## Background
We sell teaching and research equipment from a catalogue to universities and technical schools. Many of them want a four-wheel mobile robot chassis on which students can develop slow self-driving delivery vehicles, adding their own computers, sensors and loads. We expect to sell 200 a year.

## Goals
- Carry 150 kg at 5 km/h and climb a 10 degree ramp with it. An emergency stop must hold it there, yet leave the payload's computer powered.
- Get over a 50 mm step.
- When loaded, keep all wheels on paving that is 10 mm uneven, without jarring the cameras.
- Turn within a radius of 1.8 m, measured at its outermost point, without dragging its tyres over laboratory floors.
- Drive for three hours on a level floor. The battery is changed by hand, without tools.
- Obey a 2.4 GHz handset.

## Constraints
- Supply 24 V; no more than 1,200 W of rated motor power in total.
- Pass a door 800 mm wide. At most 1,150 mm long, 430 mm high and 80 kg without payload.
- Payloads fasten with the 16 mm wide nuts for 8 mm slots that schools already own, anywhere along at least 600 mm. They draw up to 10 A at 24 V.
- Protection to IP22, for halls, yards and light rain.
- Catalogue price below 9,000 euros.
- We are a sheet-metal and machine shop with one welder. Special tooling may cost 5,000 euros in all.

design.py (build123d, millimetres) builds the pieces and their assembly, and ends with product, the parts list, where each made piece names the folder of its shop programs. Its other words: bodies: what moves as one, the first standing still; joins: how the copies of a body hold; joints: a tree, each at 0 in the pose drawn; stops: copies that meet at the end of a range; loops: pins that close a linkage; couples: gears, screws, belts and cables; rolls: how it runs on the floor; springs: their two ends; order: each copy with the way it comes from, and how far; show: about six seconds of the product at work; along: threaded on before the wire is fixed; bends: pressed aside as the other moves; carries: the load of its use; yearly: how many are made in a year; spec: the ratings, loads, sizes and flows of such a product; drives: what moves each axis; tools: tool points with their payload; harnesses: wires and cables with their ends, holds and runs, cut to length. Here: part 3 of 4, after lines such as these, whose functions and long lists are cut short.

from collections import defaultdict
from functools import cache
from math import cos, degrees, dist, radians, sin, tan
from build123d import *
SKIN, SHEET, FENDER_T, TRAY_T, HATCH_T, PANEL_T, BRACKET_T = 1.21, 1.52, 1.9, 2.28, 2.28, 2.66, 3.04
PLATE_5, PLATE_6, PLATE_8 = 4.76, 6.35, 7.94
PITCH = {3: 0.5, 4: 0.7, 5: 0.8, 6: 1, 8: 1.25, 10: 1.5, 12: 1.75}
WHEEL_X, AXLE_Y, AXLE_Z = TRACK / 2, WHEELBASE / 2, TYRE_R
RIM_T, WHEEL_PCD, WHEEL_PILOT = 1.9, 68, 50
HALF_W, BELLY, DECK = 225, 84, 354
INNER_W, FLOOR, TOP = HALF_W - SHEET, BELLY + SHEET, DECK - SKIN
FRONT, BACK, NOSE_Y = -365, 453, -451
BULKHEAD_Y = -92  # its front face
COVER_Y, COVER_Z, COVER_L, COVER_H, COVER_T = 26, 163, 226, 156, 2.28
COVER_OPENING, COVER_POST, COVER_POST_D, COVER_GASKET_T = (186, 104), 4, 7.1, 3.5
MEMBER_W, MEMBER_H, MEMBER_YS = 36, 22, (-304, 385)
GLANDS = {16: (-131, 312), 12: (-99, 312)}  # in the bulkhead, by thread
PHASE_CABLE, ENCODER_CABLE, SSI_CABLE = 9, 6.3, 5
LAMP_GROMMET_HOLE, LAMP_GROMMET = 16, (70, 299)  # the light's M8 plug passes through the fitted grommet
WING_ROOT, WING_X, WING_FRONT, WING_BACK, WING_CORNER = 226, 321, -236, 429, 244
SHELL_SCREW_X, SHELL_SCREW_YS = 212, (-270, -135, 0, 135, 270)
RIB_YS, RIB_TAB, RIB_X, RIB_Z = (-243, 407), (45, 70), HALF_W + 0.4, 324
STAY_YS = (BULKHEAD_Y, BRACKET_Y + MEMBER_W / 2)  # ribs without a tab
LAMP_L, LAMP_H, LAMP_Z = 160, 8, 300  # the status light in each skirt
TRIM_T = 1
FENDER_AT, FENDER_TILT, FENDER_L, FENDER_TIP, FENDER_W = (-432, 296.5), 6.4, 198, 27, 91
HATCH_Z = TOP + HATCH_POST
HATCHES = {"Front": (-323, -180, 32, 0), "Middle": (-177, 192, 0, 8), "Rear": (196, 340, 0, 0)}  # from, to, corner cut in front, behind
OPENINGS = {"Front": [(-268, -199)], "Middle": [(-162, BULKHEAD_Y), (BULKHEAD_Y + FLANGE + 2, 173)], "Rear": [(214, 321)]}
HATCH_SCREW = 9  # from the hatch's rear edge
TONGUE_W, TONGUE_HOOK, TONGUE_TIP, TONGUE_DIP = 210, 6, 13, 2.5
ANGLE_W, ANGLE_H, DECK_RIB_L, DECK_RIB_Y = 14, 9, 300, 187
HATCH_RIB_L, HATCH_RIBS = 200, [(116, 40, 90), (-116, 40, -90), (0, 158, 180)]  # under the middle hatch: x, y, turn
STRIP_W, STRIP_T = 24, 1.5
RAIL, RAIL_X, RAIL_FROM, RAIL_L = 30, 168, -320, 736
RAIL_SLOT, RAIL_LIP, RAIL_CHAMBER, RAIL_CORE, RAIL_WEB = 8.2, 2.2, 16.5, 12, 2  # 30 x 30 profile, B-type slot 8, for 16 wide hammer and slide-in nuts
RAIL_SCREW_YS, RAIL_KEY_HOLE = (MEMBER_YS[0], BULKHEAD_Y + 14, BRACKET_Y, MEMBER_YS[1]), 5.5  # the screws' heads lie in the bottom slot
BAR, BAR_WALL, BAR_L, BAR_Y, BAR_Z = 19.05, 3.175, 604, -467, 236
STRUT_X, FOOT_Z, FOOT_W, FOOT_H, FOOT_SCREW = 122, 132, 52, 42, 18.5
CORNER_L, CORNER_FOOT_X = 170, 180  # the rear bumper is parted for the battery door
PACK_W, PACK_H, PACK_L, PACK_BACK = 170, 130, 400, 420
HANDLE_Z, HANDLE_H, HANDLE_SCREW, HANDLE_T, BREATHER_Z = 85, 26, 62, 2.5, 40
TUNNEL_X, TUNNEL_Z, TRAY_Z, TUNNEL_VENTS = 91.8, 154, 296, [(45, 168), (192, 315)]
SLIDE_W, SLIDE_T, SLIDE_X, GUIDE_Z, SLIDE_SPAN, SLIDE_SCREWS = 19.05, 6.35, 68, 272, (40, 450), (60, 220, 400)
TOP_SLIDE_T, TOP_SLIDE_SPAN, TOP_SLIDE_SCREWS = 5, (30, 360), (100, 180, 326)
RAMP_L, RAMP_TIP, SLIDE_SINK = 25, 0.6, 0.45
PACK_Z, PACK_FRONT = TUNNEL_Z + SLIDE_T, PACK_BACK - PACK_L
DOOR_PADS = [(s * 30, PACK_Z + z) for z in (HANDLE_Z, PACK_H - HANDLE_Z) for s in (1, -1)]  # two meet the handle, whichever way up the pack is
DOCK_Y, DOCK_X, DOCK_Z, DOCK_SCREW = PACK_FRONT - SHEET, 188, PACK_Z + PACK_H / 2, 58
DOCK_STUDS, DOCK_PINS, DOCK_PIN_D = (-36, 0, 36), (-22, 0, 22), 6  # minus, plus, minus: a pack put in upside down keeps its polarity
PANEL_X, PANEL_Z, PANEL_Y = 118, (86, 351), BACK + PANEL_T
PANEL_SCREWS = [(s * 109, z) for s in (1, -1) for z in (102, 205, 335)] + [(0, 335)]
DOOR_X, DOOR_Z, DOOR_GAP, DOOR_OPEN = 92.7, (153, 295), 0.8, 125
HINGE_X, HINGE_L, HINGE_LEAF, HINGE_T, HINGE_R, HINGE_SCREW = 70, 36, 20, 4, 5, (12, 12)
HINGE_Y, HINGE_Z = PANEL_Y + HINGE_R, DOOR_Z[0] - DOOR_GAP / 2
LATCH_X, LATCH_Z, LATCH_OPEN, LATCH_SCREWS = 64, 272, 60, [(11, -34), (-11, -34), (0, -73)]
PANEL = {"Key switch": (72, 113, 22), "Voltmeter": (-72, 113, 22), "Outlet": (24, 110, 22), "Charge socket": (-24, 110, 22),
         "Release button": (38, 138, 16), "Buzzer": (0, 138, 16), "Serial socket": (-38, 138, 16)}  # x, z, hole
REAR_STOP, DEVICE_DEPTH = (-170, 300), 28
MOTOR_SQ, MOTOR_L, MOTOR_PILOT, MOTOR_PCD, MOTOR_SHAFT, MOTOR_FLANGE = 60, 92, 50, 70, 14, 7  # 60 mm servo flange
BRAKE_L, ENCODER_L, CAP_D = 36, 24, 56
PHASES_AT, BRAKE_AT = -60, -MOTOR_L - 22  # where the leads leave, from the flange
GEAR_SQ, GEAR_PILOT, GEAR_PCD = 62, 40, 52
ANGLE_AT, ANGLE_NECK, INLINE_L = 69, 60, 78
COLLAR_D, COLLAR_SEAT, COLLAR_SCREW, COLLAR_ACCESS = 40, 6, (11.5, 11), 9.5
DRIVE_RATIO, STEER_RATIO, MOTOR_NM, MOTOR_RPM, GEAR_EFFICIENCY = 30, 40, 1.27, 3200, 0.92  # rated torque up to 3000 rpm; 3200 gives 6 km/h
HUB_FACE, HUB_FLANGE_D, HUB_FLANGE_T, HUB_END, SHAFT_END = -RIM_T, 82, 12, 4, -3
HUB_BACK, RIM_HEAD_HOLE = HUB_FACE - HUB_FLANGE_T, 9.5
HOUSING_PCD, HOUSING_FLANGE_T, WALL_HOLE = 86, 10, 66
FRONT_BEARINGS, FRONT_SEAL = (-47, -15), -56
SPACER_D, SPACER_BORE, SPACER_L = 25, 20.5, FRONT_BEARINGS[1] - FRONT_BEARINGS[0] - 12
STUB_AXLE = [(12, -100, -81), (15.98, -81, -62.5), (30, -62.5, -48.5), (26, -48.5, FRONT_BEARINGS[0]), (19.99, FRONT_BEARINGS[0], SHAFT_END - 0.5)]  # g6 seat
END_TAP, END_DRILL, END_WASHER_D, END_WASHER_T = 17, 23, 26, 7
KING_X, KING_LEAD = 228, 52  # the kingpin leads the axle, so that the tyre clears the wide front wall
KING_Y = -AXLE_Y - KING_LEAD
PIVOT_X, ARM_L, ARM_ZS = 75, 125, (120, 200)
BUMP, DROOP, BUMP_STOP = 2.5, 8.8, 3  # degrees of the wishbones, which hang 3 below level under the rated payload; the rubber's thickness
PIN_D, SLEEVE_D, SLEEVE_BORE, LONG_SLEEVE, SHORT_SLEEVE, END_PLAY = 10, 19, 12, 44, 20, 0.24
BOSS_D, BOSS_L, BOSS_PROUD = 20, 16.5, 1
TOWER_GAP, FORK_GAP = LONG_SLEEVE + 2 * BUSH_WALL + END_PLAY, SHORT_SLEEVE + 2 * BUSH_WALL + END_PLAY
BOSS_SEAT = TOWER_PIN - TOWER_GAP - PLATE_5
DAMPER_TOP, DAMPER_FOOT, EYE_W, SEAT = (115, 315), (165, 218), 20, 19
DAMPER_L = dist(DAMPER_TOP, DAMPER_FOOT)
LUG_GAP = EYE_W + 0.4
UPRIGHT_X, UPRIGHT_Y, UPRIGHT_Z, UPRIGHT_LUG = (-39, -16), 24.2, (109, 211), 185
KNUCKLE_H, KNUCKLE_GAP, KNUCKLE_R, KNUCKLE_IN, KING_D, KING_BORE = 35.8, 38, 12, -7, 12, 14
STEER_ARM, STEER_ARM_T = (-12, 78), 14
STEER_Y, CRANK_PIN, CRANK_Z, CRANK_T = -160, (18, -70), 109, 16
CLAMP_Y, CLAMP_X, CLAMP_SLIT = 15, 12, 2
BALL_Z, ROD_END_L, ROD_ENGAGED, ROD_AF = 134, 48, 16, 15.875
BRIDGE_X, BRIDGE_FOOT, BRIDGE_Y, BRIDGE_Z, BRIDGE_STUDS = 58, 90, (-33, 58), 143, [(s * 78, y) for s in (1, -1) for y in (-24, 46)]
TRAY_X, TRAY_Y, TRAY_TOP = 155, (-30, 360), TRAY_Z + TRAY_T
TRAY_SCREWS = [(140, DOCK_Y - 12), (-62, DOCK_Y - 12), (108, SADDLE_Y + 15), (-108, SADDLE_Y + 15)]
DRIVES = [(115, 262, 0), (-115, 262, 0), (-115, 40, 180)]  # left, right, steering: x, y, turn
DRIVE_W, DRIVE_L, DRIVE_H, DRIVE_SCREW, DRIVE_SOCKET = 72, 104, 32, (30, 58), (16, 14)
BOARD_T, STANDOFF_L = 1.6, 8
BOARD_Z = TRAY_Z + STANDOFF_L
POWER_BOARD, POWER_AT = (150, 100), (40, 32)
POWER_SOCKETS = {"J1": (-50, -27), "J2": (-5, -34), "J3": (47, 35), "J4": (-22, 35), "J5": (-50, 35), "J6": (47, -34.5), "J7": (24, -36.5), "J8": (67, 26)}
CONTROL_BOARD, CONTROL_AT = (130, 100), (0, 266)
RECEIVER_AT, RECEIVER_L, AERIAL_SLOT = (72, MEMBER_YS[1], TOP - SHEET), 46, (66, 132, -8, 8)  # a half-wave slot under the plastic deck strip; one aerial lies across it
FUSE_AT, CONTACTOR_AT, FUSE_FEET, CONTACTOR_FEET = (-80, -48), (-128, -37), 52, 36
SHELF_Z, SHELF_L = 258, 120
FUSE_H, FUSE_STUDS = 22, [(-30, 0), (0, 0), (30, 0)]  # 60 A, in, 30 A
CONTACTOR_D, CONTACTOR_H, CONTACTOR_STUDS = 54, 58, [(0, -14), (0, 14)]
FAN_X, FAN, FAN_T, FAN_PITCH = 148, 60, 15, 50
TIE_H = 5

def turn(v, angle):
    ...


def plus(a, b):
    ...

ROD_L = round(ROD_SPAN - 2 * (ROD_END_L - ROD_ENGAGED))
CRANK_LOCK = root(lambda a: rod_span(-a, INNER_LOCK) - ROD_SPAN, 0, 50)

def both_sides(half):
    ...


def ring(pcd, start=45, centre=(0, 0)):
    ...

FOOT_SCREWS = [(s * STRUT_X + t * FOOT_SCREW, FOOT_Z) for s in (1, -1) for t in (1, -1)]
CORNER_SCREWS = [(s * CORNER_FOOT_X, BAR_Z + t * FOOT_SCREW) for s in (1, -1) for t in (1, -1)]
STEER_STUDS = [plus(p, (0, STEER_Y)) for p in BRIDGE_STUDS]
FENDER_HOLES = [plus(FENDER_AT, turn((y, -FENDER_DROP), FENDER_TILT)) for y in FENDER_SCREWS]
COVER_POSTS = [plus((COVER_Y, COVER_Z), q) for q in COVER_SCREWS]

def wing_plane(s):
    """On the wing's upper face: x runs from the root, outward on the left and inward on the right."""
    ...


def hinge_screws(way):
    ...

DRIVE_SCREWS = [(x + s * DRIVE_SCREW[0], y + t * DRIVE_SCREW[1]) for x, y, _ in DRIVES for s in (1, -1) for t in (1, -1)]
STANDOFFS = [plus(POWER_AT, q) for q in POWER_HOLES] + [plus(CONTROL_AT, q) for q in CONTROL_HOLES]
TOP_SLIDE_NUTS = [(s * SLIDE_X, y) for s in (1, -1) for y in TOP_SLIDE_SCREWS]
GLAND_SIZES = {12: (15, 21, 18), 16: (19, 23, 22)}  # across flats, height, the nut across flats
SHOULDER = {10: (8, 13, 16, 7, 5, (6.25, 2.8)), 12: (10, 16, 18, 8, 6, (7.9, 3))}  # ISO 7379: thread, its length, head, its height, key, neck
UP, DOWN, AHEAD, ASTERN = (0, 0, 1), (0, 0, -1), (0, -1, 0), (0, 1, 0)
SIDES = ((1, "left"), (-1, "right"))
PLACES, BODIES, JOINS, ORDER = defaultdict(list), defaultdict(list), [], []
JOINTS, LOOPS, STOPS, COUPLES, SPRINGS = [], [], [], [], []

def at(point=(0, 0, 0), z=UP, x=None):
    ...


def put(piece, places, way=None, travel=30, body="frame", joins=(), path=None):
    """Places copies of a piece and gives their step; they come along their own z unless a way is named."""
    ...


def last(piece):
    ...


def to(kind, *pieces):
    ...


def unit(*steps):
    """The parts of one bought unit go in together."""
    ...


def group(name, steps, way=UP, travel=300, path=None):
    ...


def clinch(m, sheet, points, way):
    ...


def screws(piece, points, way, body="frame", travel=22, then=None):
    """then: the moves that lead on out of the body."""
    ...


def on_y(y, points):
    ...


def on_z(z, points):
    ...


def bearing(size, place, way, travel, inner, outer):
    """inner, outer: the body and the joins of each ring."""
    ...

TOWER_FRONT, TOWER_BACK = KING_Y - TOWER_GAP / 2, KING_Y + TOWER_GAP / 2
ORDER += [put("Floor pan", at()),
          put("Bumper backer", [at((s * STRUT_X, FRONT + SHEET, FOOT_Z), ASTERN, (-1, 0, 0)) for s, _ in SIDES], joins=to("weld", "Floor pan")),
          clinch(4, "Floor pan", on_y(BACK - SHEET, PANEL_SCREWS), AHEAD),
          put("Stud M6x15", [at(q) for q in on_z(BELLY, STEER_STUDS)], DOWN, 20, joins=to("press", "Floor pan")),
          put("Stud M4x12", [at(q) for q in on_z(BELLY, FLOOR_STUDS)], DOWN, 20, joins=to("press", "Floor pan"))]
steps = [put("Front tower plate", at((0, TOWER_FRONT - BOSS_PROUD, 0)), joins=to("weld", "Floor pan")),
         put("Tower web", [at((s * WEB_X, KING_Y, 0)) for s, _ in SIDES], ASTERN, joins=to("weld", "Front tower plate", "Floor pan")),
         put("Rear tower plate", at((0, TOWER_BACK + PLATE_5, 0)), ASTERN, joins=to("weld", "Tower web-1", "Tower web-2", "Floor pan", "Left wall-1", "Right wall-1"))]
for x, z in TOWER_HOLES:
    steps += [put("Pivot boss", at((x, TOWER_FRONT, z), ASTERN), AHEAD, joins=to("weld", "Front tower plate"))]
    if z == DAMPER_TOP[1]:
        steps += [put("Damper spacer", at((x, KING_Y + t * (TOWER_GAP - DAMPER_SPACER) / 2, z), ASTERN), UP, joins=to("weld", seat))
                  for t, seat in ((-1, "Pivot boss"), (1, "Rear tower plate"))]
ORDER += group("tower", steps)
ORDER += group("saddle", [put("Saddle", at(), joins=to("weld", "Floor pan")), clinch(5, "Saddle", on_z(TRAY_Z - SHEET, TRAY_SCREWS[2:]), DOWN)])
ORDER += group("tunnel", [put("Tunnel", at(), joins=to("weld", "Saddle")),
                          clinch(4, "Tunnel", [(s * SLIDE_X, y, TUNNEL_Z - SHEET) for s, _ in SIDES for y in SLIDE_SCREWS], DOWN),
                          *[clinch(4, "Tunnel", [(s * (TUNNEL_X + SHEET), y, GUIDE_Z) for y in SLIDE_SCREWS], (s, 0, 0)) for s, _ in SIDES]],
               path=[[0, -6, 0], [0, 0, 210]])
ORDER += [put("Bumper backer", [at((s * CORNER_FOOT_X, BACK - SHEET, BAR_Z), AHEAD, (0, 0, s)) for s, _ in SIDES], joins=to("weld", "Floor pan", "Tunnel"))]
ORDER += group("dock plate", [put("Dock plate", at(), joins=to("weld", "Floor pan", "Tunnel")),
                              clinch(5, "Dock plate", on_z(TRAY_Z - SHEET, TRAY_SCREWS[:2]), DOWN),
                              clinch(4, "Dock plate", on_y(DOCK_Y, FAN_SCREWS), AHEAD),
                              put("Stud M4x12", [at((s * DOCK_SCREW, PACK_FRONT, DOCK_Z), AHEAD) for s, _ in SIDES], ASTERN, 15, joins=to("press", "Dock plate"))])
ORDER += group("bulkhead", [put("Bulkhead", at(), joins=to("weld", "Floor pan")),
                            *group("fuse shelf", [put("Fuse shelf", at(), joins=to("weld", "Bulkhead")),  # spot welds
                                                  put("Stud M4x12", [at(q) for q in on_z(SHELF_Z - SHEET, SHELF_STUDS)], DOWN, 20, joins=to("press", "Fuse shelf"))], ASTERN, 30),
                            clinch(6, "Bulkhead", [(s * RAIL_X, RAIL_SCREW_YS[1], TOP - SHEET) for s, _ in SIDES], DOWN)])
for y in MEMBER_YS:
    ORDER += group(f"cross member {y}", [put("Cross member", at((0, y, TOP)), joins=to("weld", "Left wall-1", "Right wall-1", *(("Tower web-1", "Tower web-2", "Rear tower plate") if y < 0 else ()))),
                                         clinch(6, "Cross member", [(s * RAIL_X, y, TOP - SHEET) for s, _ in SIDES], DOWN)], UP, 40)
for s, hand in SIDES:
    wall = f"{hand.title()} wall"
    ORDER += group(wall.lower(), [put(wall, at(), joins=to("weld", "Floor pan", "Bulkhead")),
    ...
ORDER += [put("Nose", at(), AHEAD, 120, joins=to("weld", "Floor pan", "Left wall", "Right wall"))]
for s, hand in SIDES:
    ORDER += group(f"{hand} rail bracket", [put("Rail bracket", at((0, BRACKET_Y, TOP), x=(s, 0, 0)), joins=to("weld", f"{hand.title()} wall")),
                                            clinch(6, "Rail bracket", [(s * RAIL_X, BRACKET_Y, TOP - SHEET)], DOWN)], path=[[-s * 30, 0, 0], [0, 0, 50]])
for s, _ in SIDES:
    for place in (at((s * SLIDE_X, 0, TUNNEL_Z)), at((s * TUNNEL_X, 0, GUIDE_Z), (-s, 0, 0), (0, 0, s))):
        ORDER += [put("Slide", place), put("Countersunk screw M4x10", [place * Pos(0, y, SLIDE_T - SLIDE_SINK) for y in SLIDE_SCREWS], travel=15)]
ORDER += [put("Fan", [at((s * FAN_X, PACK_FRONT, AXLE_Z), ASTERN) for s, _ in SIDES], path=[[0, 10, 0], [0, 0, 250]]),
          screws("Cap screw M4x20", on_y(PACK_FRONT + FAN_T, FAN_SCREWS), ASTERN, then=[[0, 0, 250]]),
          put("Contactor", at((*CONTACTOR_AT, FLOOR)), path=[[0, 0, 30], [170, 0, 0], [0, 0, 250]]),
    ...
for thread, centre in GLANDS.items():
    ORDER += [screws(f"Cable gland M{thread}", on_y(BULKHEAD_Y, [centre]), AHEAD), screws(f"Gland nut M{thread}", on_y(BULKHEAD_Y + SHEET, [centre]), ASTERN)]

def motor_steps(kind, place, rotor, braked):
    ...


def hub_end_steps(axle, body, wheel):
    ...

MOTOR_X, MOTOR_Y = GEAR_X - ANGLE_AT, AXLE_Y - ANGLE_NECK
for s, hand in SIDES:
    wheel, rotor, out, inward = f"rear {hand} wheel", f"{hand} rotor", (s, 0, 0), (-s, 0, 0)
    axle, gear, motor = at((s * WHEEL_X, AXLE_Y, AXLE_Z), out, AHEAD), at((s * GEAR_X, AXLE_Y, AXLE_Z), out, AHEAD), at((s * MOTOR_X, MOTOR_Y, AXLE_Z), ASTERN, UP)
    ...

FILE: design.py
# ---- Front suspension
for s, hand in SIDES:
    out, inward, arms = (s, 0, 0), (-s, 0, 0), (f"{hand} lower arm", f"{hand} upper arm")
    upright, knuckle, wheel, damper, piston = f"{hand} upright", f"{hand} knuckle", f"front {hand} wheel", f"{hand} damper", f"{hand} damper rod"
    top, foot = (s * DAMPER_TOP[0], KING_Y, DAMPER_TOP[1]), (s * DAMPER_FOOT[0], KING_Y, DAMPER_FOOT[1])
    axis = (Vector(top) - Vector(foot)).normalized()
    strut = at(top, tuple(axis), (axis.Z, 0, -axis.X))
    ORDER += [unit(put("Damper body", strut, body=damper, path=[[s * 40, 0, -105], [0, 30, 0], [s * 110, 0, 0]]), put("Damper rod", strut, body=piston),
                   put("Bump stop", strut, body=piston), put("Coil spring", strut * Pos(0, 0, SEAT - DAMPER_L), body=damper)),
              screws("Shoulder screw 10x55", [(top[0], TOWER_FRONT - BOSS_SEAT, top[2])], ASTERN, travel=80)]
    for arm, z in zip(arms, ARM_ZS):
        steps, bushes = [put("Wishbone", at((s * PIVOT_X, KING_Y, z), x=out), body=arm)], []
        for piece, x, length, way in (("Long sleeve", PIVOT_X, LONG_SLEEVE, inward), ("Short sleeve", PIVOT_X + ARM_L, SHORT_SLEEVE, out)):
            steps += [put(piece, at((s * x, KING_Y, z), ASTERN), way, body=arm, joins=to("weld", "Wishbone"))]
            bushes += [put("Pivot bush", at((s * x, KING_Y + t * length / 2, z), (0, t, 0)), body=arm, joins=to("press", piece)) for t in (1, -1)]
        if arm == arms[1]:
            steps += [put("Damper lug", [at(plus(foot, (0, t * (LUG_GAP + PLATE_5) / 2, 0)), x=out) for t in (1, -1)], body=arm, joins=to("weld", "Wishbone"))]
        ORDER += group(arm, steps + bushes, path=[[s * 40, 0, 0], [0, 45, 0], [s * 130, 0, 0]])
        ORDER += [screws("Shoulder screw 10x55", [(s * PIVOT_X, TOWER_FRONT - BOSS_SEAT, z)], ASTERN, travel=80)]
    lug_face = plus(foot, (0, LUG_GAP / 2 + PLATE_5 - 30, 0))
    ORDER += [screws("Shoulder screw 10x30", [lug_face], ASTERN, arms[1], 50), screws("Washer M8", [lug_face], AHEAD, arms[1], 14),
              screws("Lock nut M8", [plus(lug_face, (0, -1.6, 0))], AHEAD, arms[1], 13)]
    axle, king = at((s * WHEEL_X, -AXLE_Y, AXLE_Z), out, AHEAD), (s * KING_X, KING_Y, AXLE_Z)
    steps = [put("Knuckle", at(king, (0, 0, s), out), body=knuckle),
             *[put("Kingpin bush", at(plus(king, (0, 0, t * KNUCKLE_H / 2)), (0, 0, t)), body=knuckle, joins=to("press", "Knuckle")) for t in (1, -1)],
             put("Stub axle", axle, travel=45, body=knuckle),
             *[screws(piece, [(s * (KING_X + KNUCKLE_IN - x), -AXLE_Y, AXLE_Z)], inward, knuckle) for piece, x in (("Washer M12", 0), ("Lock nut M12", 2.5))]]
    hub_step = put("Front hub", axle, body=wheel)
    rings = ((knuckle, ()), (wheel, to("press", "Front hub")))
    steps += group(f"{hand} hub", [hub_step, bearing(6004, axle * Pos(0, 0, FRONT_BEARINGS[0]), inward, 30, *rings), put("Bearing spacer", axle * Pos(0, 0, FRONT_BEARINGS[1] - SPACER_L / 2), travel=45, body=knuckle),
                                   bearing(6004, axle * Pos(0, 0, FRONT_BEARINGS[1]), out, 30, *rings),
                                   put("Lip seal 30", axle * Pos(0, 0, FRONT_SEAL), inward, body=wheel, joins=to("press", "Front hub"))], out, 70)
    ORDER += group(upright, [put(f"{hand.title()} upright", at((s * KING_X, KING_Y, 0)), body=upright), *group(knuckle, steps + hub_end_steps(axle, knuckle, wheel), out, 60),
                             screws("Shoulder screw 12x60", [(s * KING_X, KING_Y, UPRIGHT_LUG - 60)], UP, upright, 80)], out, 60)
    ORDER += [screws("Shoulder screw 10x30", [(s * (PIVOT_X + ARM_L), KING_Y - FORK_GAP / 2, z) for z in ARM_ZS], ASTERN, upright, 135, [[s * 140, 0, 0]])]
    JOINTS += [{"name": f"{hand} suspension", "type": "hinge", "on": "frame", "moves": arms[0], "at": [s * PIVOT_X, KING_Y, ARM_ZS[0]], "axis": [0, -s, 0], "range": [-DROOP, BUMP]},
               {"name": arms[1], "type": "hinge", "on": "frame", "moves": arms[1], "at": [s * PIVOT_X, KING_Y, ARM_ZS[1]], "axis": [0, -s, 0]},
               {"name": upright, "type": "hinge", "on": arms[0], "moves": upright, "at": [s * (PIVOT_X + ARM_L), KING_Y, ARM_ZS[0]], "axis": [0, s, 0]},
               {"name": damper, "type": "hinge", "on": "frame", "moves": damper, "at": top, "axis": [0, s, 0]},
               {"name": piston, "type": "slide", "on": damper, "moves": piston, "at": top, "axis": axis},
               {"name": f"{hand} kingpin", "type": "hinge", "on": upright, "moves": knuckle, "at": king, "axis": UP},
               {"name": wheel, "type": "hinge", "on": knuckle, "moves": wheel, "at": axle.position, "axis": [1, 0, 0]}]
    LOOPS += [{"between": [arms[1], upright], "at": [s * (PIVOT_X + ARM_L), KING_Y, ARM_ZS[1]], "axis": [0, 1, 0]}, {"between": [piston, arms[1]], "at": foot, "axis": [0, 1, 0]}]
    STOPS += [{"joint": f"{hand} suspension", "at": BUMP, "between": [last("Bump stop"), last("Damper body")]},
              {"joint": f"{hand} suspension", "at": -DROOP, "between": [last("Damper rod"), last("Damper body")]}]
    SPRINGS += [{"copy": last("Coil spring"), "from": [damper, Vector(top) - axis * SEAT], "to": [piston, Vector(foot) + axis * SEAT]}]

# ---- Steering
gear, motor = at((0, STEER_Y, BRIDGE_Z), DOWN, AHEAD), at((0, STEER_Y, BRIDGE_Z + INLINE_L), DOWN, (-1, 0, 0))
ORDER += group("steering unit", [
    put("Steering bracket", at((0, STEER_Y, 0))),
    unit(put("Steering reducer", gear, UP, 45), put("Steering reducer output", gear, body="crank"), put("Steering reducer input", gear * Pos(0, 0, -INLINE_L), body="steering rotor")),
    put("Cap screw M5x12", [gear * Pos(*q, BRACKET_T) for q in ring(GEAR_PCD, 0)]), *motor_steps("Steering", motor, "steering rotor", False),
    put("Key 5x16", gear, AHEAD, 10, "crank"), put("Crank", at((0, STEER_Y, CRANK_Z)), DOWN, 45, "crank", to("clamp", "Steering reducer output")),
    screws("Cap screw M6x25", [(CLAMP_X, STEER_Y + CLAMP_Y, CRANK_Z + CRANK_T / 2)], (1, 0, 0), "crank", 80)])
ORDER += [screws("Lock nut M6", on_z(FLOOR + BRACKET_T, STEER_STUDS), UP)]
JOINTS += [{"name": "steering", "type": "hinge", "on": "frame", "moves": "crank", "at": gear.position, "axis": DOWN, "range": [-CRANK_LOCK, CRANK_LOCK]},
           {"name": "steering rotor", "type": "hinge", "on": "frame", "moves": "steering rotor", "at": motor.position, "axis": DOWN}]
COUPLES += [{"follows": "steering rotor", "drive": "steering", "ratio": STEER_RATIO, "between": ["Steering reducer input-1", "Steering reducer output-1"], "unit": True}]
for s, hand in SIDES:
    link, knuckle = f"{hand} tie rod", f"{hand} knuckle"
    pin, ball = Vector(s * CRANK_PIN[0], STEER_Y + CRANK_PIN[1], BALL_Z), Vector(s * (KING_X + STEER_ARM[0]), KING_Y + STEER_ARM[1], BALL_Z)
    along, middle = (ball - pin).normalized(), (ball + pin) / 2
    steps = [put("Tie rod", at(middle, tuple(along)), body=link)]
    for centre, way, owner in ((pin, -along, "crank"), (ball, along, knuckle)):
        eye = at(centre, tuple(way), tuple(Vector(UP).cross(way)))
        steps += [put("Jam nut M10", at(middle + way * (ROD_L / 2), tuple(way)), body=link), unit(put("Rod end", eye, tuple(way), body=link), put("Rod end ball", eye, body=owner))]
    ORDER += [put("Washer M10", at(pin - (0, 0, 9)), body="crank"), *group(link, steps, path=[[0, 18, 0], [s * 56, 0, 0], [0, 14, 0], [s * 280, 0, 0]]),
              screws("Cap screw M10x30", [pin + (0, 0, 7)], UP, "crank", 35),
              put("Washer M10", at(ball + (0, 0, 7)), ASTERN, body=knuckle), screws("Cap screw M10x30", [ball - (0, 0, 7)], DOWN, knuckle, 35)]
    JOINTS += [{"name": link, "type": "ball", "on": "crank", "moves": link, "at": pin, "axis": along}]
    LOOPS += [{"between": [link, knuckle], "type": "ball", "at": ball, "axis": UP}]


# ---- Wiring
# Rails:  BAT    24 V, 61 A   pack, dock, 16 mm2 to the fuse block
#         DRIVE  24 V, 44 A   fuse 60 A, contactor, AWG8 to the power board; 30 A fuses and AWG12 to the three servo drives (20 A, 60 A peak)
#         AUX    24 V, 17 A   fuse 30 A, AWG12 to the power board; 15 A fuse and AWG16 from the charge socket, 3 A to the control board
#         OUTLET 24 V, 15 A   AUX through a relay and a 15 A fuse; its coil hangs on KEY, and the controller drops it below 22.5 V
#         KEY    24 V, 1.5 A  behind the key switch: SAFE, outlet relay, fans, light bars, buzzer, voltmeter, and the 5 V and 3.3 V regulators
#         SAFE   24 V, 0.8 A  KEY through both stop buttons in series: contactor coil, both brake coils, precharge, the drives' torque-off inputs
#         BUS    24 V         DRIVE through a 3 A fuse: precharged through 10 ohm, and measured before the contactor shuts and after it opens
# All power wire is 200 C silicone, rated above its fuse: 16 mm2 100 A, AWG8 68 A, AWG12 38 A, AWG16 21 A.
# Motors: each on its own servo drive, its encoder and the rear ones' Hall sensors by a screened cable; the drives take orders over CAN. Braking current passes an open contactor by a diode.
# The control board has seven low-side switches: contactor, brakes, fans, precharge relay, light bars, buzzer, outlet relay. No cable crosses a moving joint.
# The fans only stir the air along the motors; the heat leaves through the steel body.
LEFT, RIGHT = (1, 0, 0), (-1, 0, 0)
BY_LENGTH = "each lead reaches only its own socket"
HARNESSES = []


def harness(name, ends, runs, wires=(), holds=None, after="@tray", cables=()):
    HARNESSES.append({"name": name, "after": after, "ends": ends, "holds": holds or {}, "runs": runs, "wires": list(wires), "cables": list(cables)})


def end(copy, by, point, out, **more):
    return {"on": copy, "by": by, "at": point, "out": out, **more}


def socket(board, ref, **more):
    return {"board": f"{board} board-1", "ref": ref, **more}


def tie(sheet, point, normal, along, bundle):
    """Sticks a tie mount on a sheet, and gives the hold for a bundle of that diameter."""
    way_out = {"Floor pan-1": [[0, 0, 260]], "Tunnel-1": [[0, 45, 0], [0, 0, 200]]}.get(sheet, [[0, 0, 160]])
    ORDER.append(put("Tie mount", at(point, normal, along), joins=to("glue", sheet), path=[[28 * v for v in normal], *way_out]))
    return {"tie": last("Tie mount"), "at": tuple(Vector(point) + Vector(normal) * (TIE_H + bundle / 2)), "along": along}


def bulkhead_tie(x, bundle):
    return tie("Bulkhead-1", (x, BULKHEAD_Y + SHEET, 205), ASTERN, DOWN, bundle)


def pair(net, size, amps, a=(1, 2), b=(1, 2), back="GND", ends=("a", "b")):
    return [[name, f"{ends[0]}.{p}", f"{ends[1]}.{q}", f"{size} {colour}", amps] for name, p, q, colour in zip((net, back), a, b, ("red", "black"))]


def drive_socket(k, x, y, by, **more):
    *spot, angle = DRIVES[k]
    point = plus(spot, turn((x * DRIVE_SOCKET[0], y * (DRIVE_L / 2 + 2)), angle))
    return end(f"Servo drive-{k + 1}", by, (*point, TRAY_TOP + DRIVE_SOCKET[1]), (0, -y if angle else y, 0), row=LEFT, **more)


def device(name, rise=0, pitch=4):
    return end(f"{name}-1", "solder", (PANEL[name][0], PANEL_Y - DEVICE_DEPTH, PANEL[name][1] + rise), AHEAD, row=LEFT, pitch=pitch)


def inline(plug, point, out, mate, **more):
    return {"by": plug, "at": point, "out": out, "row": LEFT, "mates": mate, **more}


def dock_stud(k, out):
    return end("Dock-1", "ring M6", (DOCK_STUDS[k], DOCK_Y - 20, DOCK_Z), out, row=AHEAD)


def fuse_stud(k, out):
    return end("Fuse block-1", "ring M6", (*plus(FUSE_AT, FUSE_STUDS[k]), SHELF_Z + FUSE_H), out, row=UP)


def contactor_stud(k, out):
    return end("Contactor-1", "ring M6", (*plus(CONTACTOR_AT, CONTACTOR_STUDS[k]), FLOOR + CONTACTOR_H), out, row=UP)


# The rear panel unplugs, and each loom has the slack to follow it 80 out. These two are tied through the tunnel's floor before the tray goes on
PANEL_PLUGS = {"Outlet": ("XT60", (24, 372, 106)), "Charge socket": ("XT30", (-24, 376, 106)), "Left panel": ("JST SM 8", (56, 366, 128)), "Right panel": ("JST SM 5", (-56, 366, 128))}


def loom_plug(name):
    return inline(*PANEL_PLUGS[name], AHEAD, f"{name} tail.a", after="@rear panel")


for s, name, ref, net, amps, keyed in ((1, "Outlet", "J6", "OUTLET", 15, {"keyed": BY_LENGTH}), (-1, "Charge socket", "J7", "CHARGE", 10, {})):
    front, lane = POWER_AT[0] + POWER_SOCKETS[ref][0], 22 + 12 * s
    harness(f"{name} feed", {"a": socket("Power", ref, after="@tray", **keyed), "b": loom_plug(name)},
            [{"via": ["a", 135, (front, -62, 280), "s", 227, (front - 10, -48, 145), (lane + 8, 19, 115), "t", 122, "u", 240, (s * 30, 242, 96), (s * 92, 272, 98), (s * 36, 318, 112), "b"], "cover": "braid"}],
            pair(net, "AWG16 silicone", amps, (2, 1), (2, 1)),
            {"s": bulkhead_tie(front, 6), "t": tie("Floor pan-1", (lane, 90, FLOOR), UP, ASTERN, 6), "u": tie("Floor pan-1", (s * 14, 210, FLOOR), UP, ASTERN, 6)}, last("Tie mount"))

# The electronics tray
slides = [at((s * SLIDE_X, 0, TRAY_Z), DOWN, RIGHT) for s, _ in SIDES]
ORDER += group("tray", [
    put("Tray", at((0, 0, TRAY_Z))), clinch(4, "Tray", on_z(TRAY_Z, DRIVE_SCREWS), DOWN), clinch(4, "Tray", on_z(TRAY_TOP, TOP_SLIDE_NUTS), UP),
    put("Standoff M3x8", [at(q) for q in on_z(TRAY_Z, STANDOFFS)], DOWN, 12, joins=to("press", "Tray")),
    put("Top slide", slides), screws("Countersunk screw M4x10", on_z(TRAY_Z - TOP_SLIDE_T + SLIDE_SINK, TOP_SLIDE_NUTS), DOWN),
    put("Servo drive", [Location((x, y, TRAY_TOP), (0, 0, angle)) for x, y, angle in DRIVES]), screws("Button screw M4x8", on_z(TRAY_TOP + 3, DRIVE_SCREWS), UP),
    put("Power board", at((*POWER_AT, BOARD_Z))), put("Control board", at((*CONTROL_AT, BOARD_Z))), screws("Button screw M3x6", on_z(BOARD_Z + BOARD_T, STANDOFFS), UP)], UP, 80)
ORDER += [screws("Button screw M5x8", on_z(TRAY_TOP, TRAY_SCREWS), UP)]

harness("Battery link", {"a": dock_stud(1, UP), "b": fuse_stud(1, ASTERN)}, [["a", 122, (-38, -6, 276), "b"]], [["BAT", "a.1", "b.1", "16 mm2 silicone red", 61]])
harness("Contactor link", {"a": fuse_stud(0, RIGHT), "b": contactor_stud(1, RIGHT)}, [["a", 205, (-172, -38, 250), (-174, -22, 180), "b"]], [["FUSED", "a.1", "b.1", "10 mm2 silicone red", 44]])
harness("Drive feed", {"a": socket("Power", "J1"), "b": contactor_stud(0, LEFT), "c": dock_stud(0, RIGHT)},
        [["a", 96, "y"], ["y", 31, "t", 140, "b"], ["y", 145, (-36, -58, 212), (-68, -30, 220), "c"]],
        [["DRIVE", "a.2", "b.1", "AWG8 silicone red", 44], ["GND", "a.1", "c.1", "AWG8 silicone black", 44]],
        {"y": {"at": (-4, -78, 235), "along": DOWN}, "t": bulkhead_tie(-8, 6.2)})  # the wires part just above the tie, below the fuse shelf's edge
harness("Auxiliary feed", {"a": socket("Power", "J2"), "b": fuse_stud(2, LEFT), "c": dock_stud(2, UP)}, [["a", 37, "y"], ["y", 100, (12, -46, 262), "b"], ["y", 76, "c"]],
        [["AUX", "a.2", "b.1", "AWG12 silicone red", 17], ["GND", "a.1", "c.1", "AWG12 silicone black", 24]],
        {"y": {"at": (35, -55, 286), "along": DOWN}})
harness("Controller feed", {"a": socket("Power", "J8"), "b": socket("Control", "J1")}, [{"via": ["a", 95, (108, 80, 336), "t", 150, (55, 195, 334), "b"], "cover": "braid"}],
        [*pair("+24V", "AWG22", 1.5), ["KEY", "a.3", "b.3", "AWG22 orange", 0.02], ["RELAY", "a.4", "b.4", "AWG22 blue", 0.02], ["BUS", "a.5", "b.5", "AWG22 violet", 0.3]],
        {"t": tie("Tray-1", (115, 125, TRAY_TOP), UP, ASTERN, 5)})
harness("Receiver lead", {"a": socket("Control", "J13"), "b": end("Receiver-1", "Dupont 3", plus(RECEIVER_AT, (-RECEIVER_L / 2, 0, -9)), RIGHT, row=ASTERN)},
        [["a", 150, (20, 250, 328), (24, 312, 324), "t", 72, (22, 376, 322), "b"]], [["RADIO", "a.1", "b.1", "AWG26 white", 0.01], *pair("+5V", "AWG26", 0.04, (2, 3), (2, 3))],
        {"t": tie("Tray-1", (26, 348, TRAY_TOP), UP, ASTERN, 3)}, "Panel nut M16-5")

ENCODER_COLOURS = ("red", "black", "green", "yellow", "grey", "pink", "white", "brown", "blue", "violet", "orange", "white-black")
INCREMENTAL = ("+5V_ENC", "0V_ENC", "A+", "A-", "B+", "B-", "Z+", "Z-", "HALL_U", "HALL_V", "HALL_W", "0V_HALL")  # the Hall sensors give torque before the brake opens
ABSOLUTE = ("+5V_ENC", "0V_ENC", "CLK+", "CLK-", "DATA+", "DATA-")  # SSI: the steering's angle is read at every start, and counted without power
PHASES = ((1, "U", "yellow"), (2, "V", "green"), (3, "W", "blue"))


def servo_leads(k, name, amps, supply, can):
    """supply, can: a run and its holds."""
    harness(f"{name} supply", {"a": socket("Power", f"J{3 + k}", keyed=BY_LENGTH), "b": drive_socket(k, -1, -1, "ferrule", pitch=7.6)}, [["a", *supply[0], "b"]],
            pair(("LEFT", "RIGHT", "STEER")[k], "AWG12 silicone", amps, (2, 1)), supply[1])
    harness(f"{name} CAN", {"a": socket("Control", f"J{10 + k}", keyed="one bus: any socket serves"), "b": drive_socket(k, 1, -1, "JST XA 4")}, [{"via": ["a", *can[0], "b"], "cover": "twisted"}],
            [[net, f"a.{n}", f"b.{n}", f"AWG24 {colour}", 0.05] for n, net, colour in ((1, "CANH", "yellow"), (2, "CANL", "green"), (3, "GND", "black"), (4, "SAFE", "red"))], can[1])


def encoder_lead(k, name, encoder, nets, d, signals, **more):
    harness(f"{name} encoder", {"a": drive_socket(k, -1, 1, f"Micro-Fit 2x{len(nets) // 2}", **more), "b": encoder}, [["a", *signals[0], "b"]], holds=signals[1],
            cables=[{"kind": f"{len(nets)}x0.14 screened cable", "d": d, "from": "a", "to": "b",
                     "cores": [[net, str(n), str(n), colour, 0.1] for n, (net, colour) in enumerate(zip(nets, ENCODER_COLOURS), 1)]}])


def motor_leads(k, name, stator, encoder, phases, signals):
    """stator, encoder: the ends at the motor; phases, signals: a run and its holds."""
    harness(f"{name} phases", {"a": drive_socket(k, 1, 1, "ferrule", pitch=7.6), "b": stator}, [{"via": ["a", *phases[0], "b"], "cover": "braid"}],
            [[f"{name} {net}", f"a.{n}", f"b.{n}", f"AWG12 silicone {colour}", 20] for n, net, colour in PHASES], phases[1])
    encoder_lead(k, name, encoder, INCREMENTAL, ENCODER_CABLE, signals)


def gland(thread):
    return {"g": {"by": f"Cable gland M{thread}-1", "at": on_y(BULKHEAD_Y - GLAND_SIZES[thread][1] + 5, [GLANDS[thread]])[0], "along": AHEAD}}


servo_leads(0, "Left drive", 19, ([115], None), ([145, (62, 196, 330), (112, 172, 324)], None))
servo_leads(1, "Right drive", 19, ([110, "t", 105], {"t": tie("Tray-1", (-55, 158, TRAY_TOP), UP, RIGHT, 9)}), ([105, (-56, 196, 330), (-86, 184, 320)], None))
servo_leads(2, "Steering", 6, ([125, (-55, 130, 310)], None),
            ([62, (-22, 208, 325), "t", 155, (-45, 150, 324), (-80, 140, 324), (-118, 122, 318)], {"t": tie("Tray-1", (-22, 180, TRAY_TOP), UP, AHEAD, 3)}))
STEER_MOTOR_Z = BRIDGE_Z + INLINE_L
harness("Steering phases", {"a": drive_socket(2, 1, 1, "ferrule", pitch=7.6), "b": end("Steering stator-1", "lead", (-MOTOR_SQ / 2 - 8, STEER_Y, STEER_MOTOR_Z - PHASES_AT), RIGHT)},
        [["a", 94, "g", 130, "b"]], holds=gland(16),
        cables=[{"kind": "3x2.5 silicone cable", "d": PHASE_CABLE, "from": "a", "to": "b", "cores": [[f"Steering {net}", str(n), str(n), colour, 20] for n, net, colour in PHASES]}])
encoder_lead(2, "Steering", end("Steering encoder-1", "lead", (-CAP_D / 2 - 5, STEER_Y, STEER_MOTOR_Z + MOTOR_L + ENCODER_L / 2), RIGHT), ABSOLUTE, SSI_CABLE,
             ([90, "g", 100], gland(12)), fitted_in_place=True)

for k, (s, hand) in enumerate(SIDES):
    name, wall, inward, x = hand.title(), f"{hand.title()} wall-1", (-s, 0, 0), s * MOTOR_X
    motor_leads(k, f"{name} drive", end(f"Drive stator-{k + 1}", "lead", (x, MOTOR_Y + PHASES_AT, AXLE_Z + MOTOR_SQ / 2 + 8), UP, row=LEFT, pitch=5),
                end(f"Drive encoder-{k + 1}", "lead", (x, MOTOR_Y - MOTOR_L - BRAKE_L - ENCODER_L / 2, AXLE_Z + CAP_D / 2 + 5), UP),
                ([(170, 186)[k], (s * 165, 352, 310), (s * 203, 325, 305), "t", 67, "u", 148, (s * 175, 165, 250)],
                 {"t": tie(wall, (s * INNER_W, 270, 305), inward, AHEAD, 10), "u": tie(wall, (s * INNER_W, 215, 275), inward, AHEAD, 10)}),
                ([(265, 245)[k], (s * 150, 385, 302), (s * 205, 345, 255), "t", 141, "u", 128, (s * 175, 78, 228)],
                 {"t": tie(wall, (s * INNER_W, 270, 235), inward, AHEAD, ENCODER_CABLE), "u": tie(wall, (s * INNER_W, 130, 235), inward, AHEAD, ENCODER_CABLE)}))
    ends = {"a": socket("Control", f"J{6 + k}"), "brake": end(f"Brake coil-{k + 1}", "lead", (x, MOTOR_Y + BRAKE_AT, AXLE_Z + CAP_D / 2 + 4), UP),
            "fan": end(f"Fan-{k + 1}", "lead", (s * (FAN_X + 18), PACK_FRONT + FAN_T / 2, AXLE_Z + FAN / 2), UP)}
    holds = {"t": tie("Tray-1", (s * 143, 145, TRAY_TOP), UP, (s, 0, 0), 5), "u": tie(wall, (s * INNER_W, 105, 270), inward, AHEAD, 5)}
    runs = [{"via": ["a", 165, (s * 64, 205, 334), (s * 100, 152, 330), "t", 110, (s * 190, 142, 296), "u"], "cover": "braid"},
            ["u", 170, (s * 190, 70, 255), (s * 140, 96, 230), "brake"], ["u", 155, (s * 195, 45, 245), "fan"]]
    wires = pair("SAFE", "AWG22", 0.3, back="BRAKE", ends=("a", "brake")) + pair("KEY", "AWG24", 0.1, (3, 4), back="FAN", ends=("a", "fan"))
    if s < 0:
        ends["coil"] = end("Contactor-1", "lead", (CONTACTOR_AT[0] - CONTACTOR_D / 2, CONTACTOR_AT[1], FLOOR + 40), RIGHT)
        holds["v"] = tie(wall, (-INNER_W, -22, 228), inward, DOWN, 3)
        runs += [["u", 160, (-212, 6, 268), "v", 138, "coil"]]
        wires += pair("SAFE", "AWG22", 0.2, (5, 6), back="COIL", ends=("a", "coil"))
    harness(f"{name} loom", ends, runs, wires, holds)
    harness(f"{name} light", {"a": socket("Control", f"J{8 + k}", keyed=BY_LENGTH), "b": end(f"Light bar-{k + 1}", "M8 3", (s * (WING_X - SKIN - 7), *LAMP_GROMMET), inward)},
            [{"via": ["a", 82, (s * 66, 252, 324), "s", 140, (s * 76, 160, 324), (s * 108, 112, 324), "t", 158, *[(s * (HALF_W + d), *LAMP_GROMMET) for d in (-12, 12)], "b"], "cover": "sleeve"}],
            pair("KEY", "AWG24", 0.1, b=(1, 3), back="LAMP"),
            {"s": tie("Tray-1", (s * 68.5, 203, TRAY_TOP), UP, AHEAD, 3.5), "t": tie("Tray-1", (s * 144, 116, TRAY_TOP), UP, (s, 0, 0), 3.5)}, "@shell")


def panel_tail(name, devices, runs, wires):
    """Soldered to the rear panel's devices at the bench."""
    harness(f"{name} tail", {"a": inline(*PANEL_PLUGS[name], ASTERN, f"{name} {'loom' if 'panel' in name else 'feed'}.b"), **devices}, runs, wires, after="Panel nut M16-3")


def panel_loom(s, name, ref, bundle, wires):
    """From the control board to the tail's plug, pin for pin."""
    harness(f"{name} loom", {"a": socket("Control", ref), "b": loom_plug(name)},
            [{"via": ["a", 164, (s * 62, 338, 322), (s * 100, 378, 305), "t", 82, "u", 165, (s * 112, 372, 128), (s * 85, 337, 120), "b"], "cover": "braid"}],
            [[net, pin, pin.replace("a", "b"), *rest] for net, pin, _, *rest in wires],
            {hold: tie("Tunnel-1", (s * (TUNNEL_X + SHEET), 380, z), (s, 0, 0), DOWN, bundle) for hold, z in (("t", 255), ("u", 175))}, last("Tie mount"))


SIGNAL = "AWG24 {}".format
LEFT_PANEL = [*pair("+24V", "AWG22", 1.5, back="KEY", ends=("a", "key")), *pair("RELEASE", "AWG24", 0.01, (3, 4), ends=("a", "release")),
              *pair("KEY", "AWG24", 0.02, (5, 6), back="BUZZER", ends=("a", "buzzer")), ["CANH", "a.7", "outlet.3", SIGNAL("yellow"), 0.05], ["CANL", "a.8", "outlet.4", SIGNAL("green"), 0.05]]
RIGHT_PANEL = [*pair("KEY", "AWG24", 0.01, ends=("a", "meter")), ["TXD", "a.3", "serial.1", SIGNAL("white"), 0.01], ["RXD", "a.4", "serial.2", SIGNAL("blue"), 0.01],
               ["GND", "a.5", "serial.3", SIGNAL("black"), 0.01]]
panel_loom(1, "Left panel", "J2", 6, LEFT_PANEL)
panel_loom(-1, "Right panel", "J3", 5, RIGHT_PANEL)
panel_tail("Left panel", {"key": device("Key switch"), "release": device("Release button"), "buzzer": device("Buzzer"), "outlet": device("Outlet", 4)},
           [["a", 60, "key"], ["a", 60, "release"], ["a", 85, "buzzer"], {"via": ["a", 65, "outlet"], "cover": "twisted"}], LEFT_PANEL)
panel_tail("Right panel", {"meter": device("Voltmeter"), "serial": device("Serial socket")}, [["a", 60, "meter"], {"via": ["a", 60, "serial"], "cover": "twisted"}], RIGHT_PANEL)
for name, net, amps in (("Outlet", "OUTLET", 15), ("Charge socket", "CHARGE", 10)):
    panel_tail(name, {"b": device(name, -4, 6)}, [["a", 42, "b"]], pair(net, "AWG16 silicone", amps, (2, 1)))
harness("Deck stop", {"a": socket("Control", "J4", keyed="in series: either socket serves"), "b": end("Stop button-1", "solder", (0, MEMBER_YS[1], TOP + STRIP_T - DEVICE_DEPTH), DOWN, row=LEFT, pitch=6)},
        [["a", 95, (10, 330, 324), (3, 365, 310), "b"]], pair("KEY", "AWG22", 0.8, back="STOP"), after="Panel nut M16-5")
harness("Rear stop", {"a": socket("Control", "J5", keyed="in series: either socket serves"), "b": end("Stop button-2", "solder", (REAR_STOP[0], BACK - DEVICE_DEPTH, REAR_STOP[1]), AHEAD, row=LEFT, pitch=6)},
        [["a", 70, (-60, 322, 326), "t", 145, (-110, 400, 318), "b"]], pair("STOP", "AWG22", 0.8, back="SAFE"), {"t": tie("Tray-1", (-76, 348, TRAY_TOP), UP, ASTERN, 3)}, "Panel nut M16-5")

# ---- Battery, rear panel and door
ORDER += group("battery", [put("Battery", at((0, PACK_BACK, PACK_Z)), body="battery"), put("Battery handle", at((0, PACK_BACK, PACK_Z + HANDLE_Z)), ASTERN, body="battery"),
                           screws("Button screw M4x8", on_y(PACK_BACK + HANDLE_T, both_sides([(HANDLE_SCREW, PACK_Z + HANDLE_Z)])), ASTERN, "battery"),
                           put("Breather plug", at((0, PACK_BACK, PACK_Z + BREATHER_Z), ASTERN), body="battery")], ASTERN, 460)
steps = [put("Door", at(), body="door"), put("Door pad", [at(q, ASTERN) for q in on_y(BACK, DOOR_PADS)], AHEAD, body="door", joins=to("glue", "Door"))]
for s, hand in SIDES:
    latch, place = f"{hand} latch", at((s * LATCH_X, PANEL_Y, LATCH_Z))
    steps += [unit(put("Latch housing", place, body="door", path=[[0, 0, -23], [0, 25, 0]]), put("Latch lever", place, body=latch)),
              screws("Button screw M3x8", [(s * LATCH_X + x, BACK, LATCH_Z + z) for x, z in LATCH_SCREWS], AHEAD, "door")]
    JOINTS += [{"name": latch, "type": "hinge", "on": "door", "moves": latch, "at": [s * LATCH_X, PANEL_Y + 4, LATCH_Z], "axis": [1, 0, 0], "range": [0, LATCH_OPEN],
                "holds_by": [last("Latch lever"), last("Latch housing")]}]
    STOPS += [{"joint": latch, "at": LATCH_OPEN, "between": [last("Latch lever"), last("Latch housing")]}, {"joint": latch, "at": 0, "between": [last("Latch lever"), "Rear panel-1"]}]
steps = [put("Rear panel", at()), *group("door", steps, AHEAD, 30)]
for s, _ in SIDES:
    place = at((s * HINGE_X, HINGE_Y, HINGE_Z))
    steps += [unit(put("Hinge frame leaf", place, ASTERN), put("Hinge door leaf", place, body="door"))]
for way, body in ((-1, "frame"), (1, "door")):
    steps += [screws("Button screw M4x12", on_y(PANEL_Y + HINGE_T, hinge_screws(way)), ASTERN, body), screws("Lock nut M4", on_y(BACK, hinge_screws(way)), AHEAD, body)]
for name, (x, z, d) in PANEL.items():
    steps += [put(name, at((x, PANEL_Y, z), ASTERN), travel=35), screws(f"Panel nut M{d}", [(x, BACK, z)], AHEAD, travel=30)]
ORDER += [*group("rear panel", steps, ASTERN, 50), screws("Button screw M4x8", on_y(PANEL_Y, PANEL_SCREWS), ASTERN),
          *[screws(f"Socket cap M{PANEL[name][2]}", on_y(PANEL_Y, [PANEL[name][:2]]), ASTERN) for name in ("Outlet", "Charge socket", "Serial socket")],
          put("Deck strip", at((0, MEMBER_YS[1], TOP)), joins=to("glue", "Cross member-2")),  # bedded in sealant
          put("Receiver", at(RECEIVER_AT, DOWN, AHEAD), joins=to("glue", "Cross member-2"), path=[[0, 0, -28], [0, 40, 0], [0, 0, 60]]),  # on foam tape
          put("Stop button", at((0, MEMBER_YS[1], TOP + STRIP_T)), travel=35), screws("Panel nut M16", [(0, MEMBER_YS[1], TOP - SHEET)], DOWN, travel=28, then=[[0, 40, 0], [0, 0, 60]]),
          put("Stop button", at((REAR_STOP[0], BACK, REAR_STOP[1]), ASTERN), travel=35), screws("Panel nut M16", on_y(BACK - SHEET, [REAR_STOP]), AHEAD, travel=30)]
UNLATCHED = {f"{hand} latch": LATCH_OPEN for _, hand in SIDES}
JOINTS[-2:-2] = [{"name": "door", "type": "hinge", "on": "frame", "moves": "door", "at": [0, HINGE_Y, HINGE_Z], "axis": [-1, 0, 0], "range": [0, DOOR_OPEN], "after": UNLATCHED, "holds_by": "hand"}]
JOINTS += [{"name": "battery", "type": "slide", "on": "frame", "moves": "battery", "at": [0, PACK_BACK, DOCK_Z], "axis": ASTERN, "range": [0, PANEL_Y - PACK_FRONT + 15],
            "after": {**UNLATCHED, "door": DOOR_OPEN}, "comes_out": True}]
STOPS += [{"joint": "door", "at": DOOR_OPEN, "between": ["Hinge door leaf-1", "Hinge frame leaf-1"]}, {"joint": "door", "at": 0, "between": ["Door-1", "Tunnel-1"]},
          {"joint": "battery", "at": 0, "between": ["Battery-1", "Dock plate-1"]}]

# ---- Fenders, side covers, shell, rails and hatches
steps = [put("Shell", at()), put("Standoff M3x4", [at((0, span[1] - HATCH_SCREW, TOP)) for span in HATCHES.values()], DOWN, 8, joins=to("press", "Shell")),
         put("Deck rib", at((0, DECK_RIB_Y, TOP)), DOWN, joins=to("weld", "Shell"))]  # spot welds
for s, hand in SIDES:
    ORDER += [put(f"{hand.title()} fender", Location((s * HALF_W, *FENDER_AT), (FENDER_TILT, 0, 0)), (s, 0, 0)),
              screws("Button screw M4x6", [(s * (HALF_W + FENDER_T), *q) for q in FENDER_HOLES], (s, 0, 0)),
              put("Side gasket", at((s * HALF_W, COVER_Y, COVER_Z), (s, 0, 0), ASTERN), joins=to("glue", f"{hand.title()} wall")),
              put("Side cover", at((s * (INNER_W + COVER_POST), COVER_Y, COVER_Z), (s, 0, 0), ASTERN)),
              screws("Black button screw M4x6", [(s * (INNER_W + COVER_POST + COVER_T), *q) for q in COVER_POSTS], (s, 0, 0))]
    steps += [put(rib, [at((0, y, 0), x=(s, 0, 0)) for y in ys], tuple(-wing_plane(s).z_dir), joins=to("weld", "Shell"))  # TIG tacks
              for rib, ys in (("Wing rib", RIB_YS), ("Wing stay", STAY_YS))]
for s, _ in SIDES:
    steps += [put("Light bar", at((s * (WING_X - SKIN), 0, LAMP_Z), x=(s, 0, 0)), (-s, 0, 0), joins=to("glue", "Shell")),
              *[put(trim, at((s * (WING_X + TRIM_T / 2), 0, 0)), (s, 0, 0), joins=to("glue", "Shell")) for trim in ("Long trim", "Short trim")]]
steps += [put(f"{name} gasket", at((0, 0, DECK)), joins=to("glue", "Shell")) for name in HATCHES]
ORDER += [*group("shell", steps, UP, 130), screws("Button screw M4x6", [(s * SHELL_SCREW_X, y, DECK) for s, _ in SIDES for y in SHELL_SCREW_YS], UP),
          screws("Flange screw M6x10", [(s * RAIL_X, y, DECK + RAIL_LIP) for s, _ in SIDES for y in RAIL_SCREW_YS], UP),
          put("Rail", [at((s * RAIL_X, 0, DECK + RAIL / 2)) for s, _ in SIDES], ASTERN, RAIL_L)]  # slid over the screws' heads, which are then tightened through it
for name, span in HATCHES.items():
    steps = [put(f"{name} hatch", at((0, 0, HATCH_Z))), put("Hatch tongue", at((0, OPENINGS[name][0][0], HATCH_Z)), DOWN, joins=to("weld", f"{name} hatch"))]  # spot welds
    if name == "Middle":
        steps += [put("Hatch rib", [Location((x, y, HATCH_Z), (0, 0, angle)) for x, y, angle in HATCH_RIBS], DOWN, joins=to("weld", "Middle hatch"))]
    ORDER += [*group(f"{name.lower()} hatch", steps, path=[[0, TONGUE_TIP + 1, 0], [0, 0, 40]]), screws("Button screw M3x6", [(0, span[1] - HATCH_SCREW, HATCH_Z + HATCH_T)], UP)]

# ---- Bumpers: TIG welded aluminium
steps = [put("Bumper bar", at((0, BAR_Y, BAR_Z)))]
for s, _ in SIDES:
    steps += [put("Bumper strut", at((s * STRUT_X, 0, 0)), DOWN, joins=to("weld", "Bumper bar")),
              put("Bumper foot", at((s * STRUT_X, FRONT, FOOT_Z), AHEAD), ASTERN, joins=to("weld", "Bumper strut"))]
ORDER += group("bumper", steps + [put("Bumper rubber", at((0, BAR_Y - BAR, BAR_Z)), AHEAD, joins=to("glue", "Bumper bar"))], AHEAD, 100)
for s, hand in SIDES:
    bar = at((s * (BAR_L - CORNER_L) / 2, BACK + PLATE_6, BAR_Z), x=(-1, 0, 0))
    ORDER += group(f"{hand} corner bumper", [put("Bumper foot", at((s * CORNER_FOOT_X, BACK, BAR_Z), ASTERN, UP)), put("Corner bar", bar, ASTERN, joins=to("weld", "Bumper foot")),
                                             put("Corner rubber", bar * Pos(0, -BAR, 0), ASTERN, joins=to("glue", "Corner bar"))], ASTERN, 30)
ORDER += [screws("Cap screw M5x14", on_y(FRONT - PLATE_6, FOOT_SCREWS), AHEAD), screws("Cap screw M5x14", on_y(BACK + PLATE_6, CORNER_SCREWS), ASTERN)]

# ---- Wheels
WHEELS = []
for y, axle in ((-AXLE_Y, "front"), (AXLE_Y, "rear")):
    for s, hand in SIDES:
        wheel, centre = f"{axle} {hand} wheel", (s * WHEEL_X, y, AXLE_Z)
        outer, inner = at(centre, (s, 0, 0)), at(centre, (-s, 0, 0))
        ORDER += group(wheel, [unit(put("Tyre", at(centre, LEFT), body=wheel), put("Inner tube", outer, body=wheel)),
                               put("Inner rim half", inner, travel=70, body=wheel), put("Rim half", outer, travel=70, body=wheel),
                               put("Cap screw M5x12", [inner * Pos(*q, RIM_T) for q in ring(WHEEL_PCD, 0)], travel=70, body=wheel),
                               put("Lock nut M5", [outer * Pos(*q, RIM_T) for q in ring(WHEEL_PCD, 0)], travel=70, body=wheel)], (s, 0, 0), 100)
        ORDER += [put("Cap screw M8x16", [outer * Pos(*q, RIM_T) for q in ring(WHEEL_PCD)], travel=70, body=wheel)]
        WHEELS += [[wheel, last("Tyre")]]


# ======== Parts list ========
def male(d, start, end, pitch=None):
    return {"male": True, "d": d, "pitch": pitch or PITCH[d], "from": start, "to": end}


def female(d, start, end, pitch=None):
    return {**male(d, start, end, pitch), "male": False}


def tapped(d, points, z0, z1):
    return [female(d, (*q, z0), (*q, z1)) for q in points]


def upright_threads(s):
    x = s * (PIVOT_X + ARM_L - KING_X)
    return [female(8, (x, -FORK_GAP / 2, z), (x, -UPRIGHT_Y, z)) for z in ARM_ZS] + tapped(10, [(0, 0)], UPRIGHT_LUG - 60, UPRIGHT_Z[0])


def socket_threads(d):
    return [male(d, (0, 0, 0), (0, 0, -12), 1), male(d, (0, 0, 3), (0, 0, 11), 1)]


def made(name, material, finish, threads=None):
    return {"folder": name.lower().replace(" ", "_"), "material": material, "finish": finish, **({"threads": threads} if threads else {})}


def bought(name, material, finish, grams, **more):
    return {"bought": name, "material": material, "finish": finish, "grams": grams, **more}


def shoulder_screw(d, length, grams):
    m, thread, *_, neck = SHOULDER[d]
    return bought(f"shoulder screw {d} x {length}, M{m}, ISO 7379, 12.9", "alloy steel 12.9", "blackened steel", grams, threads=[male(m, (0, 0, -neck[1]), (0, 0, -thread))])


DC01, S355, C45, CRMO, FREE_CUTTING = "steel DC01", "structural steel S355", "steel C45", "alloy steel 42CrMo4", "free-cutting steel 11SMnPb30"  # 42CrMo4 is bought quenched and tempered
AL5052, AL6061, AL6063, AL7075 = "aluminium 5052-H32", "aluminium 6061-T6", "aluminium 6063-T6", "aluminium 7075-T6"
BLACK, WHITE = "#1c1c1e paint", "#eef1f8 paint"
DRIVE_MOTOR = "brushless servo motor 60 mm, 24 V 400 W, 1.27 N m, with spring-applied brake 2 N m, 1024-line magnetic encoder and Hall commutation sensors"
STEER_MOTOR = "brushless servo motor 60 mm, 24 V 400 W, 1.27 N m, IP65, with batteryless multi-turn absolute magnetic encoder, SSI"
DRIVE_GEAR, STEER_GEAR = f"right-angle planetary reducer size 60, {DRIVE_RATIO}:1, hollow shaft 18", f"planetary reducer size 60, {STEER_RATIO}:1, shaft 14"
DAMPER = "coil-over damper, 17 mm stroke, spring 61 N/mm, 87 free"
ROD_END = "rod end M10, male, right-hand, bore 10, 14 kN"
PACK = "LiFePO4 battery pack 24 V 48 Ah with BMS protection board and thermistor"
HINGE, LATCH = f"cast stainless hinge 36 x 40 x 4 with a stop at {DOOR_OPEN} degrees", "lever latch 100 x 28 with detent and adjustable grip"
TYRE = "pneumatic tyre 300 x 116 with inner tube, for a 4.5 inch split rim, 120 kg at 1 bar"
COLLAR_THREAD = [female(5, (-0.75, *COLLAR_SCREW), (-14, *COLLAR_SCREW))]
END_THREAD = tapped(8, [(0, 0)], SHAFT_END - 0.5, SHAFT_END - 0.5 - END_TAP)

PIECES = {
    "Floor pan": made("Floor pan", S355, BLACK),
    "Left wall": made("Left wall", S355, BLACK),
    "Right wall": made("Right wall", S355, BLACK),
    "Nose": made("Nose", DC01, BLACK),
    "Bulkhead": made("Bulkhead", DC01, BLACK),
    "Fuse shelf": made("Fuse shelf", DC01, BLACK),
    "Cross member": made("Cross member", DC01, BLACK),
    "Rail bracket": made("Rail bracket", DC01, BLACK),
    "Tunnel": made("Tunnel", DC01, BLACK),
    "Dock plate": made("Dock plate", DC01, BLACK),
    "Saddle": made("Saddle", DC01, BLACK),
    "Front tower plate": made("Front tower plate", S355, BLACK),
    "Rear tower plate": made("Rear tower plate", S355, BLACK),
    "Tower web": made("Tower web", S355, BLACK),
    "Pivot boss": made("Pivot boss", S355, BLACK, tapped(8, [(0, 0)], -BOSS_SEAT, -BOSS_L)),
    "Bumper backer": made("Bumper backer", S355, BLACK, tapped(5, both_sides([(FOOT_SCREW, 0)]), 0, PLATE_6)),
    "Drive plate": made("Drive plate", S355, BLACK, tapped(8, ring(HOUSING_PCD), 0, -PLATE_8)),
    "Slide": made("Slide", "acetal (POM)", "light grey plastic"),
    "Top slide": made("Top slide", "acetal (POM)", "light grey plastic"),
    "Side cover": made("Side cover", AL5052, BLACK),
    "Side gasket": made("Side gasket", "foam", "black rubber"),
    "Shell": made("Shell", S355, WHITE),
    "Wing rib": made("Wing rib", S355, WHITE),
    "Wing stay": made("Wing stay", S355, WHITE),
    "Deck rib": made("Deck rib", S355, WHITE),
    "Left fender": made("Left fender", S355, WHITE),
    "Right fender": made("Right fender", S355, WHITE),
    "Long trim": made("Long trim", "ASA", "#303032 plastic"),
    "Short trim": made("Short trim", "ASA", "#303032 plastic"),
    "Front hatch": made("Front hatch", AL5052, "#2b2b2c paint"),
    "Front gasket": made("Front gasket", "foam", "black rubber"),
    "Middle hatch": made("Middle hatch", AL5052, "#2b2b2c paint"),
    "Middle gasket": made("Middle gasket", "foam", "black rubber"),
    "Rear hatch": made("Rear hatch", AL5052, "#2b2b2c paint"),
    "Rear gasket": made("Rear gasket", "foam", "black rubber"),
    "Hatch tongue": made("Hatch tongue", AL5052, "#2b2b2c paint"),
    "Hatch rib": made("Hatch rib", AL5052, "#2b2b2c paint"),
    "Deck strip": made("Deck strip", "acrylic", "black plastic"),
    "Rail": made("Rail", AL6063, "aluminium"),
    "Bumper bar": made("Bumper bar", AL6061, BLACK),
    "Corner bar": made("Corner bar", AL6061, BLACK),
    "Bumper rubber": made("Bumper rubber", "rubber EPDM", "black rubber"),
    "Corner rubber": made("Corner rubber", "rubber EPDM", "black rubber"),
    "Bumper strut": made("Bumper strut", AL6061, BLACK),
    "Bumper foot": made("Bumper foot", AL6061, BLACK),
    "Rear panel": made("Rear panel", DC01, "#38393b paint"),
    "Door": made("Door", DC01, "#38393b paint"),
    "Rim half": made("Rim half", S355, BLACK),
    "Front hub": made("Front hub", AL7075, "black anodised aluminium", tapped(8, ring(WHEEL_PCD), HUB_FACE, HUB_BACK)),
    "Rear hub": made("Rear hub", C45, "black zinc steel", tapped(8, ring(WHEEL_PCD), HUB_FACE, HUB_BACK)),
    "Bearing housing": made("Bearing housing", AL6061, "black anodised aluminium"),
    "Rear shaft": made("Rear shaft", CRMO, "steel", END_THREAD),
    "Stub axle": made("Stub axle", CRMO, "zinc steel", END_THREAD + [male(12, (0, 0, STUB_AXLE[0][1]), (0, 0, STUB_AXLE[0][2] - 3.15))]),
    "End washer": made("End washer", C45, "zinc steel"),
    "Bearing spacer": made("Bearing spacer", FREE_CUTTING, "steel"),
    "Wishbone": made("Wishbone", S355, BLACK),
    "Long sleeve": made("Long sleeve", S355, BLACK),
    "Short sleeve": made("Short sleeve", S355, BLACK),
    "Damper lug": made("Damper lug", S355, BLACK),
    "Damper spacer": made("Damper spacer", S355, BLACK),
    "Left upright": made("Left upright", AL7075, "black anodised aluminium", upright_threads(1)),
    "Right upright": made("Right upright", AL7075, "black anodised aluminium", upright_threads(-1)),
    "Knuckle": made("Knuckle", C45, "zinc steel", tapped(10, [STEER_ARM], STEER_ARM_T / 2, -STEER_ARM_T / 2)),
    "Steering bracket": made("Steering bracket", S355, BLACK),
    "Crank": made("Crank", C45, "zinc steel", tapped(10, both_sides([CRANK_PIN]), CRANK_T, 0) + [female(6, (-CLAMP_SLIT / 2, CLAMP_Y, CRANK_T / 2), (-CLAMP_X, CLAMP_Y, CRANK_T / 2))]),
